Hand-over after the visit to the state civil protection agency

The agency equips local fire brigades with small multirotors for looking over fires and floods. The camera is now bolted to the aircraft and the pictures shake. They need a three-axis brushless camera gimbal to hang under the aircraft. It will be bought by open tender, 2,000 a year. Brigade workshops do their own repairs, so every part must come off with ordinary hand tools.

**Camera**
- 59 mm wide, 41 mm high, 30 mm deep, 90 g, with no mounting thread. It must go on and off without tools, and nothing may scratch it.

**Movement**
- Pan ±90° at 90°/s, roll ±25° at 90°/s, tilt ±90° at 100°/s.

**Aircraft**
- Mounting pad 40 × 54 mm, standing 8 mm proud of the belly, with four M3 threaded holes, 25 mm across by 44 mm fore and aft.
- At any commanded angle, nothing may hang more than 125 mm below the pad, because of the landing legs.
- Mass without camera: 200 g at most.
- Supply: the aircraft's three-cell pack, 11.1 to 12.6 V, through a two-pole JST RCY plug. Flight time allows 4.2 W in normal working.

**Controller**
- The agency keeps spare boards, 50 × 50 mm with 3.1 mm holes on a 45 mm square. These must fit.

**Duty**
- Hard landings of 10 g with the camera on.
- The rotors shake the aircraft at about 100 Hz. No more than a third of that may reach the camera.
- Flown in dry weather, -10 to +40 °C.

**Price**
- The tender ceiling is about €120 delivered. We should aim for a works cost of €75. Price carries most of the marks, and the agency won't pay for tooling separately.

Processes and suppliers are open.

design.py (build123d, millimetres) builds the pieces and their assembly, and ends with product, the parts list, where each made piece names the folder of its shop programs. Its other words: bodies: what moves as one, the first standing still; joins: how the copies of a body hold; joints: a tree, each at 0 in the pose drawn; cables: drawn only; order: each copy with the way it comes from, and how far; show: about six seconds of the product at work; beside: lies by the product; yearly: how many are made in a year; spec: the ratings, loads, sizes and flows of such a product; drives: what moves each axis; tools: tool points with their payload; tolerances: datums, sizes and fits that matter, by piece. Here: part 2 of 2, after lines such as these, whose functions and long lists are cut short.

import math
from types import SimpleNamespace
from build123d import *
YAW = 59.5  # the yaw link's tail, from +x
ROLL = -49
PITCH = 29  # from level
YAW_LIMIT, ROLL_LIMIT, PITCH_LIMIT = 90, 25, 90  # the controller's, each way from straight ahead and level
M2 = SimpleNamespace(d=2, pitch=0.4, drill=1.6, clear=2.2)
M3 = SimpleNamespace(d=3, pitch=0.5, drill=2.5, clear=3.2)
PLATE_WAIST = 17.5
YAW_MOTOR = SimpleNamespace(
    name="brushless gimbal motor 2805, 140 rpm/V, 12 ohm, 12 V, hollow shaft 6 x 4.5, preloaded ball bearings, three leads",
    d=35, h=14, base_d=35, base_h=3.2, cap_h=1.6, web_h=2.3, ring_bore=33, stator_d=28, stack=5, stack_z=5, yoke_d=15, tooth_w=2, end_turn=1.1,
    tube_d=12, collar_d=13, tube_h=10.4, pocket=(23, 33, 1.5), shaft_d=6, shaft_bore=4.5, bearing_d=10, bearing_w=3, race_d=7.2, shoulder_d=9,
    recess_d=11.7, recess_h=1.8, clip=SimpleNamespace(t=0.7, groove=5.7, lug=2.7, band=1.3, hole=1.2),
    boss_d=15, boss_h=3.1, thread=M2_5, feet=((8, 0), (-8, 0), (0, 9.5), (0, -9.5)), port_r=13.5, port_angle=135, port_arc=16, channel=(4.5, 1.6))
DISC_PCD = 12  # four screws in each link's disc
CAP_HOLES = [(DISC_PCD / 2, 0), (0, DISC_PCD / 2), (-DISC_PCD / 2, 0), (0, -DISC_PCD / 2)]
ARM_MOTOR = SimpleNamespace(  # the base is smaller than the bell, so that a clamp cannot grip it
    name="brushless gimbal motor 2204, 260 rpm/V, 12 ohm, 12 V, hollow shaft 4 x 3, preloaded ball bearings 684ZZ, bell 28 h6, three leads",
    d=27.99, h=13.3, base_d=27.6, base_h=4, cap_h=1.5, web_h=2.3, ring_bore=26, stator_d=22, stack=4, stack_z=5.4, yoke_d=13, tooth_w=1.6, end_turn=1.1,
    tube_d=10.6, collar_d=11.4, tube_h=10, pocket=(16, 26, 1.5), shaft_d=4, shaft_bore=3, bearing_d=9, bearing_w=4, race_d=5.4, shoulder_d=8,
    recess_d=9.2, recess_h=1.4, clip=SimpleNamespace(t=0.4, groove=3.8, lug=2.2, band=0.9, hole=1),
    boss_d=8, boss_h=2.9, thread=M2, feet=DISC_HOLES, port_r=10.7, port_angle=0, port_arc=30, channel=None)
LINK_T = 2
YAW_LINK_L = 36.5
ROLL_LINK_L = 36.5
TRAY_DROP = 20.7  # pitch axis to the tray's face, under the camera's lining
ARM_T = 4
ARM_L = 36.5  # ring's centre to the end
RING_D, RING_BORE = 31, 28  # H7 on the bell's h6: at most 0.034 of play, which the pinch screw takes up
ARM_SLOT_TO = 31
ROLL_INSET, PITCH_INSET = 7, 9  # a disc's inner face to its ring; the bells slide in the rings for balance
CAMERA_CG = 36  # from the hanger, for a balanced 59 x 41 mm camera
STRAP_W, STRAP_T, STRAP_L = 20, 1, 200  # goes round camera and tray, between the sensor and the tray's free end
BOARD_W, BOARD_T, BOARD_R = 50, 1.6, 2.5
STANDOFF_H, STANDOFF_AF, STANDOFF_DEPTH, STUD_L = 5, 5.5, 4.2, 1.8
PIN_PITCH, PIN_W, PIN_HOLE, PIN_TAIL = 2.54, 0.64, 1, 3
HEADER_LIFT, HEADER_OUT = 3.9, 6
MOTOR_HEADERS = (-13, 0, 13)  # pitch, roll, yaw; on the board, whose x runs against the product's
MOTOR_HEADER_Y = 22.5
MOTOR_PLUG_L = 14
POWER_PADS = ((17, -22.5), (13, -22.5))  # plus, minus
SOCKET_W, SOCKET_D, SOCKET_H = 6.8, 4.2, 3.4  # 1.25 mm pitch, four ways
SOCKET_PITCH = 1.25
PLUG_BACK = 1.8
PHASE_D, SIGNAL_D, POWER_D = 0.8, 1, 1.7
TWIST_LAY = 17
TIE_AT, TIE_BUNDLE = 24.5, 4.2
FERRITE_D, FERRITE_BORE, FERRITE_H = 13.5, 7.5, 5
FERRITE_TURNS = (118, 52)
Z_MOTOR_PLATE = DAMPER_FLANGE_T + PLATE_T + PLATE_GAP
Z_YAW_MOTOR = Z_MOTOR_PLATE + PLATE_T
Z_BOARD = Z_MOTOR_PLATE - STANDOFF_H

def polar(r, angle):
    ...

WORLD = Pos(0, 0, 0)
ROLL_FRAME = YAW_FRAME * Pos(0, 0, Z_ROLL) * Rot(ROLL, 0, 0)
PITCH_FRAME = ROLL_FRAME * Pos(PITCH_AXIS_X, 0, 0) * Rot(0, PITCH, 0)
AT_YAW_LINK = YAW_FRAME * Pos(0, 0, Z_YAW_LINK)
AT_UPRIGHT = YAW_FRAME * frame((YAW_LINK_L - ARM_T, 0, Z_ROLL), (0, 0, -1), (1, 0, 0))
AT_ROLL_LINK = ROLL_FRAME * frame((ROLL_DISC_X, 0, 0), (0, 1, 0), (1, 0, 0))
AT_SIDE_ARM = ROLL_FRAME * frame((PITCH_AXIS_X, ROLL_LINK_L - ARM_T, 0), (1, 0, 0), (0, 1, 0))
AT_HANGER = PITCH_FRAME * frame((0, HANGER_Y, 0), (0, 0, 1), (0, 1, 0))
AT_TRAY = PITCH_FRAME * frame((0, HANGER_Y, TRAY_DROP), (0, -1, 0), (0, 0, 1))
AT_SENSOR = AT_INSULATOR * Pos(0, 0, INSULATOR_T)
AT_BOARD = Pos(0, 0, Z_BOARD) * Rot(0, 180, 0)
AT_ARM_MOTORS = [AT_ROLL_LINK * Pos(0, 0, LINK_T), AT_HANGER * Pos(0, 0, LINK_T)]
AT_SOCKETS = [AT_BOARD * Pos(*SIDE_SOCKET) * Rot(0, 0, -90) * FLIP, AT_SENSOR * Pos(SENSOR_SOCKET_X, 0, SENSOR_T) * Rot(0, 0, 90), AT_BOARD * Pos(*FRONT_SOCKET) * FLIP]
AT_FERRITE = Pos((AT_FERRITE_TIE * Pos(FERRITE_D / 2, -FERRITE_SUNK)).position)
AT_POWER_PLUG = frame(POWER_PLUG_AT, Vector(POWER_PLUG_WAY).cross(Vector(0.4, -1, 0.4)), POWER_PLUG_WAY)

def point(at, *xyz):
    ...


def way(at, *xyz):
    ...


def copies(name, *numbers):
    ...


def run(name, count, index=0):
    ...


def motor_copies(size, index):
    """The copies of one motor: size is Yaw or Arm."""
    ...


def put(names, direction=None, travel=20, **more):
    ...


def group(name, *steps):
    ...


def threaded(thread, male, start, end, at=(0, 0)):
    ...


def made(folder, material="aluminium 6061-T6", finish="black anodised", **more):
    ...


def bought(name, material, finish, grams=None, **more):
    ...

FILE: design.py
def motor_pieces(m, size, coil_grams):
    """The parts of one bought motor."""
    stem = "Yaw" if size == "Yaw" else "Arm motor"
    return {f"{size} motor base": bought(m.name, "aluminium 6061-T6", "black anodised", threads=[threaded(m.thread, False, 0, m.base_h, at) for at in m.feet]),
            f"{size} stator pack": bought(m.name, "electrical steel M400-50A", "steel"),
            f"{size} stator insulation": bought(m.name, "epoxy", "#3c7a4a plastic"),
            f"{size} stator winding": bought(m.name, "copper", "copper", coil_grams),
            f"{size} bearing outer ring": bought(m.name, "bearing steel", "steel"),
            f"{size} bearing inner ring": bought(m.name, "bearing steel", "steel"),
            f"{size} rotor cap": bought(m.name, "aluminium 6061-T6", "black anodised", threads=[threaded(M2, False, 0, m.boss_h if m.boss_d > DISC_PCD else m.web_h, at) for at in CAP_HOLES]),
            f"{size} rotor flux ring": bought(m.name, "mild steel S235", "blackened steel"),
            f"{size} rotor magnet": bought(m.name, "neodymium", "nickel"),
            f"{stem} shaft": bought(m.name, "stainless steel 420", "stainless steel"),
            f"{stem} wave washer": bought(m.name, "spring steel", "blackened steel"),
            f"{stem} circlip": bought(m.name, "spring steel", "blackened steel")}


yaw_motor, roll_motor, pitch_motor = motor_copies("Yaw", 0), motor_copies("Arm", 0), motor_copies("Arm", 1)
DISC, CORNER, PINCH, SHORT, FOOT, SENSOR, STOP = (f"{name} screw with thread lock" for name in ("Disc", "Corner", "Pinch", "Short", "Foot", "Sensor", "Stop"))
ABOVE, BELOW = [0, 0, 1], [0, 0, -1]


# ---------------------------------------------------------------- wires
def spots(body, at, *points):
    return [(body, (at * Pos(*p)).position) for p in points]


def ribbon(body, at, k, *points):
    """Wire k of three that lie side by side along the place's y."""
    return spots(body, at, *[(x, y + k * PHASE_D, z) for x, y, z in points])


def headings(path):
    places = [p for _, p in path]
    steps = [(b - a).normalized() for a, b in zip(places, places[1:])]
    return [steps[0], *[(a + b).normalized() for a, b in zip(steps, steps[1:])], steps[-1]]


def cable(d, colour, path):
    return {"d": d, "finish": f"{colour} plastic", "through": [[body, [round(v, 2) for v in p], [round(v, 3) for v in t]] for (body, p), t in zip(path, headings(path))]}


def twisted(path, k):
    """Wire k of four that are twisted about path."""
    ways, out, length = headings(path), [], 0
    side = ways[0].cross(Vector(0, 0, 1))
    for (body, a), (next_body, b), ta, tb in zip(path, path[1:], ways, ways[1:]):
        span = (b - a).length
        count = max(1, round(5 * span / TWIST_LAY))
        for t in (n / count for n in range(count)):
            middle = a + (b - a) * (3 * t**2 - 2 * t**3) + (ta * (1 - t) - tb * t) * (span * t * (1 - t))
            along = ((b - a) * (6 * t * (1 - t)) + (ta * ((1 - t) * (1 - 3 * t)) + tb * (t * (3 * t - 2))) * span).normalized()
            side = (side - along * side.dot(along)).normalized()
            turn = 2 * math.pi * ((length + t * span) / TWIST_LAY + k / 4)
            out.append((body if t <= 0.5 else next_body, middle + (side * math.cos(turn) + along.cross(side) * math.sin(turn)) * (SIGNAL_D / math.sqrt(2))))
        length += span
    return out


REAR = Rot(0, 0, 90)
Z_UNDER = Z_BOARD + STANDOFF_H / 2  # the wires' level between plate and controller
Z_PLUGS = Z_BOARD - BOARD_T - HEADER_LIFT
CAP_Z = LINK_T + ARM_MOTOR.h


def out_of_arm_motor(body, at, k, off):
    """From the coils through the base's window, over the disc and into the shaft."""
    port = ARM_MOTOR.port_r
    return ribbon(body, at, k, (port - 1.2, 0, LINK_T + ARM_MOTOR.stack_z - ARM_MOTOR.end_turn), (port, 0, LINK_T + 1), (port - 0.1, 0, -0.2), (7.6, 0, -2.4), (3.4, 0, -2.4), (off, 0, 0.8), (off, 0, 5))


def down_the_yaw_arm(k, layer, header):
    """From the roll shaft to a motor plug; layer 0 lies next to the metal."""
    off, back, plug_x = (0.5 - layer) * PHASE_D, ARM_T + (layer + 0.6) * PHASE_D, MOTOR_HEADERS[header]
    cap, fold = CAP_Z - ROLL_INSET, layer * PHASE_D
    return [*ribbon("yaw arm", AT_UPRIGHT, k, (off, 0, cap - 4), (off, 0, cap - 0.5), (3.6, 0, cap + 2.4 + fold), (12, 0, cap + 1.4 + fold), (20, 0, back + 0.3), (TIE_AT, 0, back), (ARM_L - 3, 0, back)),
            *ribbon("yaw arm", AT_YAW_LINK, k, (YAW_LINK_L + 0.9 + fold, 0, -0.6), (YAW_LINK_L - 2.2, 1.5, -3 - fold), (29, 4.2, -2.6 - fold), (23.5 - fold, 4.4, 0.2), (17, 3.4, 3.2 + fold), (9.5, 1, 4.4 + fold),
                    (4.4, 0, 4.8 + fold), (1.4 - fold, 0, 2), (1.4 - fold, 0, -3)),
            *ribbon("base", REAR, k, (1.4 - fold, 0, Z_YAW_MOTOR + 3), (1.4 - fold, 0, Z_MOTOR_PLATE + 0.5), (4.6, 0, Z_UNDER - fold - 0.2), (12, plug_x / 3, Z_UNDER - fold - 0.2)),
            *into_motor_plug(k, header)]


def into_motor_plug(k, header):
    x, end = MOTOR_HEADERS[header], MOTOR_HEADER_Y + PIN_PITCH / 2 + MOTOR_PLUG_L
    return [*ribbon("base", REAR, k, (BOARD_W / 2, x, Z_UNDER + 0.3), (end, x, Z_UNDER - 0.3)),
            *spots("base", REAR, (end + 4.5, x + k * 1.7, (Z_UNDER + Z_PLUGS) / 2), (end + 1, x + k * PIN_PITCH, Z_PLUGS), (end - 1.8, x + k * PIN_PITCH, Z_PLUGS))]


def yaw_lead(k):
    m = YAW_MOTOR
    return [*ribbon("base", Rot(0, 0, m.port_angle), k, (m.port_r - 1, 0, Z_YAW_MOTOR + m.stack_z - m.end_turn), (m.port_r, 0, Z_YAW_MOTOR + 1), (m.port_r + 1, 0, Z_MOTOR_PLATE - 0.3), (m.port_r + 5, -1, Z_UNDER)),
            *into_motor_plug(k, 2)]


def roll_lead(k):
    return [*out_of_arm_motor("roll arm", AT_ROLL_LINK, k, PHASE_D / 2), *down_the_yaw_arm(k, 0, 1)]


def pitch_lead(k):
    cap, back = CAP_Z - PITCH_INSET, ARM_T + 0.6 * PHASE_D
    return [*out_of_arm_motor("cradle", AT_HANGER, k, 0),
            *ribbon("roll arm", AT_SIDE_ARM, k, (0, 0, cap - 4), (0, 0, cap - 0.5), (3.2, 0, cap + 2.4), (12, 0, cap + 1.2), (20, 0, back + 0.1), (TIE_AT, 0, back), (ARM_L - 2, 0, back + 0.2)),
            *ribbon("roll arm", AT_ROLL_LINK, -k, (ROLL_LINK_L + 0.6, 0, LINK_T), (ROLL_LINK_L - 2.5, 0, LINK_T + 1.6), (28, 0, LINK_T + 0.4), (18, 0, -0.4), (8, 0, -3.2), (3, 0, -3.2), (-PHASE_D / 2, 0, 0.4), (-PHASE_D / 2, 0, 5)),
            *down_the_yaw_arm(-k, 1, 0)]


def sensor_wire(k):
    pin, z = (1.5 - k) * SOCKET_PITCH, SOCKET_H / 2
    out = ARM_T + TIE_BUNDLE - 1.3
    middle = [*spots("cradle", AT_SOCKETS[1], (0, 7.5, z)),
              *spots("cradle", ROLL_FRAME, (0.5, 34, 24.8), (-3.5, 41, 22.6)),  # the loop that the pitch axis draws on
              *spots("roll arm", ROLL_FRAME, (-5.5, 47.5, 15.5), (-8, 51, 8), (-7, 51, 1), (-1, 47.5, -1.5), (5.5, 42.5, -0.5)),
              *spots("roll arm", AT_SIDE_ARM, (TIE_AT - 2, 0, out), (TIE_AT + 2, 0, out)),
              *spots("roll arm", ROLL_FRAME, (20, 40, 0), (26, 40.5, 0), (30, 44, 0), (28, 48.5, 0), (21.5, 50, 0), (15, 50, -1.5), (10.5, 49.5, -7), (12, 44.5, -12.7)),  # the loop that the roll axis draws on
              *spots("roll arm", ROLL_FRAME, (16, 38, -13.1), (20, 30.5, -13)), *spots("yaw arm", ROLL_FRAME, (25, 23.5, -11.8)),
              *spots("yaw arm", AT_UPRIGHT, (20.3, 5.6, -1.8), (19.5, 5.4, 2.4), (19.8, 3.6, out - 0.8), (TIE_AT - 2, 0.4, out), (TIE_AT + 2, 0, out), (ARM_L - 2, 0.5, out)),
              *spots("yaw arm", AT_YAW_LINK, (YAW_LINK_L + 2.3, 1.5, -2.6), (YAW_LINK_L - 3, 5, -5.4), (27.5, 7.2, -3), (22.5, 7.2, 1), (15, 5.5, 5.2), (8, 2, 7.4), (2.5, 0, 7.2), (-1, 0, 3), (-1, 0, -3)),
              *spots("base", REAR, (-1, 0, Z_YAW_MOTOR + 3), (-1, 0, Z_MOTOR_PLATE + 0.5)),
              *spots("base", WORLD, (3.2, -2.5, Z_UNDER - 0.9), (9, -3.8, Z_UNDER - 0.9), (15, -2, Z_UNDER))]
    mean, r = (FERRITE_D + FERRITE_BORE) / 4 + 0.5, 3 * SIGNAL_D
    first, second = (angle + (1.5 - k) * 16 for angle in FERRITE_TURNS)
    over = [(mean + r, 1), (mean + r, FERRITE_H - 1.6), (mean, FERRITE_H + 1), (mean - r, FERRITE_H - 1.6), (mean - r, 1)]
    turns = [*[(*polar(a, first), h) for a, h in over], (*polar(mean, (first + second) / 2), -1.3), *[(*polar(a, second), h) for a, h in over], (*polar(mean - r, second - 20), -1)]
    return [*spots("cradle", AT_SOCKETS[1], (pin, PLUG_BACK - 0.5, z), (pin, PLUG_BACK + 1.5, z)), *twisted(middle, k),
            *spots("base", WORLD, (PLATE_WAIST - 0.5, 1.1 * k - 1.5, Z_UNDER + 0.8 + 0.25 * k)), *spots("base", AT_FERRITE, *turns),
            *spots("base", AT_SOCKETS[0], (4.4 + pin / 2, 4.2 - pin / 2, z + 1.2), (pin + 0.6, 3.8 - pin / 2, z), (pin, PLUG_BACK - 0.5, z))]


def power_wire(pad, side, *points):
    return [*spots("base", AT_BOARD, (*pad, BOARD_T), (pad[0], pad[1] - 0.6, BOARD_T + 1.5)), *spots("base", WORLD, *points), *spots("base", AT_POWER_PLUG, (side * 1.25, 0, -3), (side * 1.25, 0, 1.8))]


# Rails: 12 V (11.1 to 12.6 V, 0.3 A working, 2.7 A at most) from the aircraft's three-cell pack, by the power plug and the red and black lead to J1;
# 3.3 V, 0.1 A from the controller's regulator for the processor and both inertial sensors.
# Behind J1 lies the 3 A fuse F1
# Yaw motor: driver U4, header J4, three leads through the plate's window. Roll motor: driver U5, header J5, three leads through the roll and yaw shafts.
# Pitch motor: driver U6, header J6, three leads through all three shafts. Each is rated at 0.35 A and takes 0.9 A at most; its wires are AWG 28.
# Camera sensor: I2C socket J2, four twisted wires through the ferrite ring and the yaw shaft. There is no brake, encoder, switch or stop button.
cables = [
    cable(POWER_D, "#f02814", power_wire(POWER_PADS[0], 1, (-19.7, -29, 8), (-23.6, -38, 9.6), (-28.5, -44.5, 9.5), (-44, -50, 4), (-54, -51, 1.4), (-72.5, -47, 4.7), (-84, -42.5, 8.3))),
    cable(POWER_D, "black", power_wire(POWER_PADS[1], -1, (-16, -29, 8.6), (-20.6, -38.5, 12), (-29, -45, 13), (-48, -50, 8.4), (-66, -48, 6.3), (-78, -44.5, 7.6), (-85, -41, 10.3))),
    *[cable(PHASE_D, "black", lead(k)) for lead in (yaw_lead, roll_lead, pitch_lead) for k in (-1, 0, 1)],
    *[cable(SIGNAL_D, colour, sensor_wire(k)) for k, colour in enumerate(("#e03c28", "#19b394", "#5f86dd", "black"))],
]

product = {
    "name": "Three-axis brushless camera gimbal",
    "yearly": 2000,
    "pieces": {
        "X plate": made("x_plate", "aluminium 5052-H32"),
        "Damper": made("damper", "silicone", "black rubber"),
        **motor_pieces(YAW_MOTOR, "Yaw", 5),
        **motor_pieces(ARM_MOTOR, "Arm", 3),
        "Yaw link": made("yaw_link"),
        "Clamp arm": made("clamp_arm"),
        "Roll link": made("roll_link"),
        "Hanger": made("hanger"),
        "Camera tray": made("tray"),
        "Tray lining": made("tray_lining", "silicone", "black rubber"),  # both linings are cut from self-adhesive sheet
        "Hanger lining": made("hanger_lining", "silicone", "black rubber"),
        "Controller board": made("controller_board", "FR4", "black"),
        "Sensor board": made("sensor_board", "FR4", "blue"),
        "Sensor insulator": made("sensor_insulator", "PET", "clear"),
        FOOT: {"bought": "ISO7380 M2.5x4", "finish": "blackened steel"},  # no longer, or it reaches the coils
        SHORT: {"bought": "ISO7380 M2.5x5", "finish": "blackened steel"},
        CORNER: {"bought": "ISO7380 M2.5x6", "finish": "blackened steel"},
        PINCH: {"bought": "ISO7380 M2.5x8", "finish": "blackened steel"},
        STOP: {"bought": "ISO7380 M2.5x10", "finish": "blackened steel"},
        DISC: bought("button head socket screw M2 x 5, 10.9", "steel", "blackened steel", threads=[threaded(M2, True, 0, -5)]),
        SENSOR: {"bought": "ISO7045 M2x4"},
        "Board screw": bought("nylon pan head screw M3 x 5, cross recess", "PA6", "white plastic", threads=[threaded(M3, True, 0, -5)]),
        "Standoff": bought("male-female hexagon standoff M3 x 5, nylon", "PA6", "white plastic",
                           threads=[threaded(M3, False, 0, STANDOFF_DEPTH), threaded(M3, True, STANDOFF_H, STANDOFF_H + STUD_L)]),
        "Motor header": bought("pin header 1x3, 2.54 mm pitch, angled, 3 A", "PBT", "black plastic", 0.2),
        "Motor plug": bought("crimp plug 1x3, 2.54 mm pitch, 3 A", "PBT", "black plastic", 0.4),
        "Receiver header bar": bought("pin header 2x4, 2.54 mm pitch, angled", "PBT", "black plastic", 0.2),
        "Receiver header pins": bought("pin header 2x4, 2.54 mm pitch, angled", "brass", "nickel", 0.5),
        "USB socket": bought("USB mini-B socket, surface mount", "steel", "nickel", 0.8),
        "Sensor socket": bought("wire-to-board socket 1x4, 1.25 mm pitch, side entry", "PA6", "#efe6cf plastic", 0.1),
        "Sensor plug": bought("keyed crimp plug 1x4, 1.25 mm pitch", "PA6", "white plastic", 0.1),
        "Power plug": bought("JST RCY plug, two poles, 3 A, for a 12 V three-cell pack", "PA6", "#f01810 plastic", 0.5),
        "Camera strap": bought(f"hook-and-loop camera strap {STRAP_W} x {STRAP_L}", "nylon fabric", "black fabric", 2),
        "Ferrite ring": bought("ferrite ring core 13.5 x 7.5 x 5, coated", "ferrite", "#2f8a35 paint", 2.2),
        **{name: bought("cable tie 2.5 x 100, nylon, 80 N", "pa66", "natural white nylon", 0.15, flexible=True) for name in ("Arm tie", "Ferrite tie", "Safety tie")},
    },
    "bodies": {
        "base": ["X plate-1"],
        "yaw arm": [*yaw_motor.rotor, "Yaw link-1", "Clamp arm-1", *run(DISC, 4), *run(CORNER, 2), f"{PINCH}-1", "Arm tie-1", *roll_motor.rotor],
        "roll arm": [*roll_motor.stator, "Roll link-1", "Clamp arm-2", *run(DISC, 4, 1), *run(CORNER, 2, 1), f"{PINCH}-2", f"{STOP}-1", "Arm tie-2", *pitch_motor.rotor],
        "cradle": [*pitch_motor.stator, "Hanger-1", "Camera tray-1", *run(DISC, 4, 2), *run(SHORT, 2), "Sensor board-1", "Sensor insulator-1", *run(SENSOR, 2), "Sensor socket-2", "Sensor plug-2",
                   "Tray lining-1", "Hanger lining-1"],
    },
    "joins": [
        ["Clamp arm-1", roll_motor.ring, "clamp"], ["Clamp arm-2", pitch_motor.ring, "clamp"],  # pinch screws at 0.08 N m; each ring then holds 0.6 N m of tilt at the loosest fit, 1.1 at the closest
        *[[part, "Controller board-1", "solder"] for part in (*run("Motor header", 3), "Receiver header pins-1", "USB socket-1", *copies("Sensor socket", 1, 3))],
        ["Sensor socket-2", "Sensor board-1", "solder"],
        # the plugs hold by the friction of their spring contacts and pull off by hand
        *[[f"Motor plug-{k}", f"Motor header-{k}", "press"] for k in (1, 2, 3)],
        *[[f"Sensor plug-{k}", f"Sensor socket-{k}", "press"] for k in (1, 2)],
        *[[f"Arm tie-{k}", f"Clamp arm-{k}", "tie"] for k in (1, 2)],
        ["Ferrite tie-1", "Ferrite ring-1", "tie"],  # it goes round the plate's rail too
        ["Safety tie-1", "X plate-1", "tie"],  # slack, and through the aircraft plate's tab too
        ["Tray lining-1", "Camera tray-1", "glue"], ["Hanger lining-1", "Hanger-1", "glue"],
    ],
    # The stick commands 90 degrees of yaw and 25 of roll and pitch each way; pitch goes further to follow the aircraft or look straight down.
    # Roll begins where the unpowered arm comes to rest. A camera of 59 x 41 x 30 is clear throughout. A screw stops roll at 25.5 degrees, on the camera's side only; there are no other stops.
    "joints": [
        {"name": "yaw", "type": "hinge", "on": "base", "moves": "yaw arm", "at": [0, 0, Z_YAW_MOTOR + YAW_MOTOR.h / 2], "axis": ABOVE,
         "range": [90 - YAW - YAW_LIMIT, 90 - YAW + YAW_LIMIT]},
        {"name": "roll", "type": "hinge", "on": "yaw arm", "moves": "roll arm", "at": point(AT_ARM_MOTORS[0], 0, 0, ARM_MOTOR.h / 2), "axis": way(ROLL_FRAME, 1, 0, 0),
         "range": [0, ROLL_LIMIT - ROLL]},
        {"name": "pitch", "type": "hinge", "on": "roll arm", "moves": "cradle", "at": point(AT_ARM_MOTORS[1], 0, 0, ARM_MOTOR.h / 2), "axis": way(PITCH_FRAME, 0, 1, 0),
         "range": [-PITCH_LIMIT - PITCH, PITCH_LIMIT - PITCH]},
    ],
    "drives": [  # direct drives: rated at 0.35 A, peak at 0.9 A; the speeds, and 0.25 A in normal working, are settings of the controller
        {"joint": "yaw", "by": [yaw_motor.coils, yaw_motor.ring], "rated": 0.024, "peak": 0.06, "speed": 90},
        {"joint": "roll", "by": [roll_motor.ring, roll_motor.coils], "rated": 0.013, "peak": 0.033, "speed": 90},
        {"joint": "pitch", "by": [pitch_motor.ring, pitch_motor.coils], "rated": 0.013, "peak": 0.033, "speed": 100},
    ],
    "tools": [{"on": "Camera tray-1", "at": point(AT_TRAY, CAMERA_CG, 0, -TRAY_DROP), "payload_kg": 0.09}],  # the camera, held by the strap
    "beside": ["Camera strap-1"],
    "cables": cables,
    "order": [
        group("sensor", put("Sensor board-1"), put("Sensor socket-2", way(AT_SENSOR, 0, 0, 1))),
        group("cradle", put("Hanger-1"), put("Camera tray-1", way(AT_TRAY, 1, 0, 0)), put(run(SHORT, 2), way(AT_HANGER, 0, 0, 1)),
              put(pitch_motor.whole, way(AT_HANGER, 0, 0, 1)), put(run(DISC, 4, 2), way(AT_HANGER, 0, 0, -1)),
              put("Sensor insulator-1", way(AT_SENSOR, 0, 0, 1)), put("@sensor", way(AT_SENSOR, 0, 0, 1)), put(run(SENSOR, 2), way(AT_SENSOR, 0, 0, 1)),
              put("Tray lining-1", way(AT_TRAY, 0, 0, -1)), put("Hanger lining-1", way(AT_HANGER, 0, 0, -1))),
        group("roll arm", put("Roll link-1"), put("Clamp arm-2", way(AT_ROLL_LINK, 0, 0, -1)), put(run(CORNER, 2, 1), way(AT_ROLL_LINK, 0, 0, 1)), put(f"{STOP}-1", way(AT_ROLL_LINK, 0, 0, -1)),
              put(roll_motor.whole, way(AT_ROLL_LINK, 0, 0, 1)), put(run(DISC, 4, 1), way(AT_ROLL_LINK, 0, 0, -1))),
        group("yaw arm", put("Yaw link-1"), put("Clamp arm-1", ABOVE), put(run(CORNER, 2), BELOW)),
        group("controller", put("Controller board-1"), put([*run("Motor header", 3), "USB socket-1"], BELOW), put(["Receiver header bar-1", "Receiver header pins-1"], BELOW),
              put(copies("Sensor socket", 1, 3), ABOVE)),
        put("X plate-1"), put(yaw_motor.whole, ABOVE), put(run(FOOT, 4), BELOW), put(run("Standoff", 4), BELOW),
        put("@yaw arm", ABOVE), put(run(DISC, 4), ABOVE),
        put("@roll arm", path=[way(ROLL_FRAME, -12, 0, 0), [0, 0, 70]]), put(f"{PINCH}-1", way(AT_UPRIGHT, 0, -1, 0)),
        put("@cradle", way(AT_HANGER, 0, 0, -1), 60), put(f"{PINCH}-2", way(AT_SIDE_ARM, 0, -1, 0)),
        put("@controller", BELOW), put(run("Board screw", 4), BELOW),
        # the wires are threaded through shafts and ferrite ring first, and their contacts then latched into the plugs
        put(run("Motor plug", 3), [0, 1, 0]), put("Sensor plug-1", [1, 0, 0]), put("Sensor plug-2", way(AT_TRAY, -1, 0, 0)),
        put("Ferrite ring-1", ABOVE), put([*run("Arm tie", 2), "Ferrite tie-1"], in_place="tied"), put("Power plug-1", ABOVE),
        put(run("Damper", 4), BELOW, 30), put("X plate-2", BELOW),  # in flight the whole gimbal hangs from this plate
        put("Safety tie-1", in_place="tied"),  # closed on the aircraft
        put("Camera strap-1", ABOVE),
    ],
    "show": [
        {"move": {"roll": -ROLL, "pitch": -PITCH}, "seconds": 1},
        {"move": {"yaw": 60, "pitch": -PITCH - 60}, "seconds": 1.2},
        {"move": {"yaw": -30, "pitch": 30 - PITCH}, "seconds": 1.7},
        {"move": {"roll": ROLL_LIMIT - ROLL}, "seconds": 0.6},
        {"move": {"yaw": 0, "roll": 0, "pitch": 0}, "seconds": 1.5},
    ],
    "tolerances": {"Clamp arm": {"general": "ISO 2768-mK", "datums": [[ARM_L, 0, ARM_T / 2], [ARM_SLOT_TO, 0, 0]],
                                 "features": [{"at": [-RING_BORE / 2, 0, ARM_T / 2], "size": "H7", "ra": 1.6}]}},
    "spec": {"grams": 180.5, "volts": 12, "watts": 4.2, "mates": [["Controller board-1", "holes 45"]],
             "loads": [{"on": "Camera tray-1", "newtons": 9, "way": way(AT_TRAY, 0, 0, 1), "at": point(AT_TRAY, CAMERA_CG, 0, 0)}]},  # the camera in a landing of 10 g
}
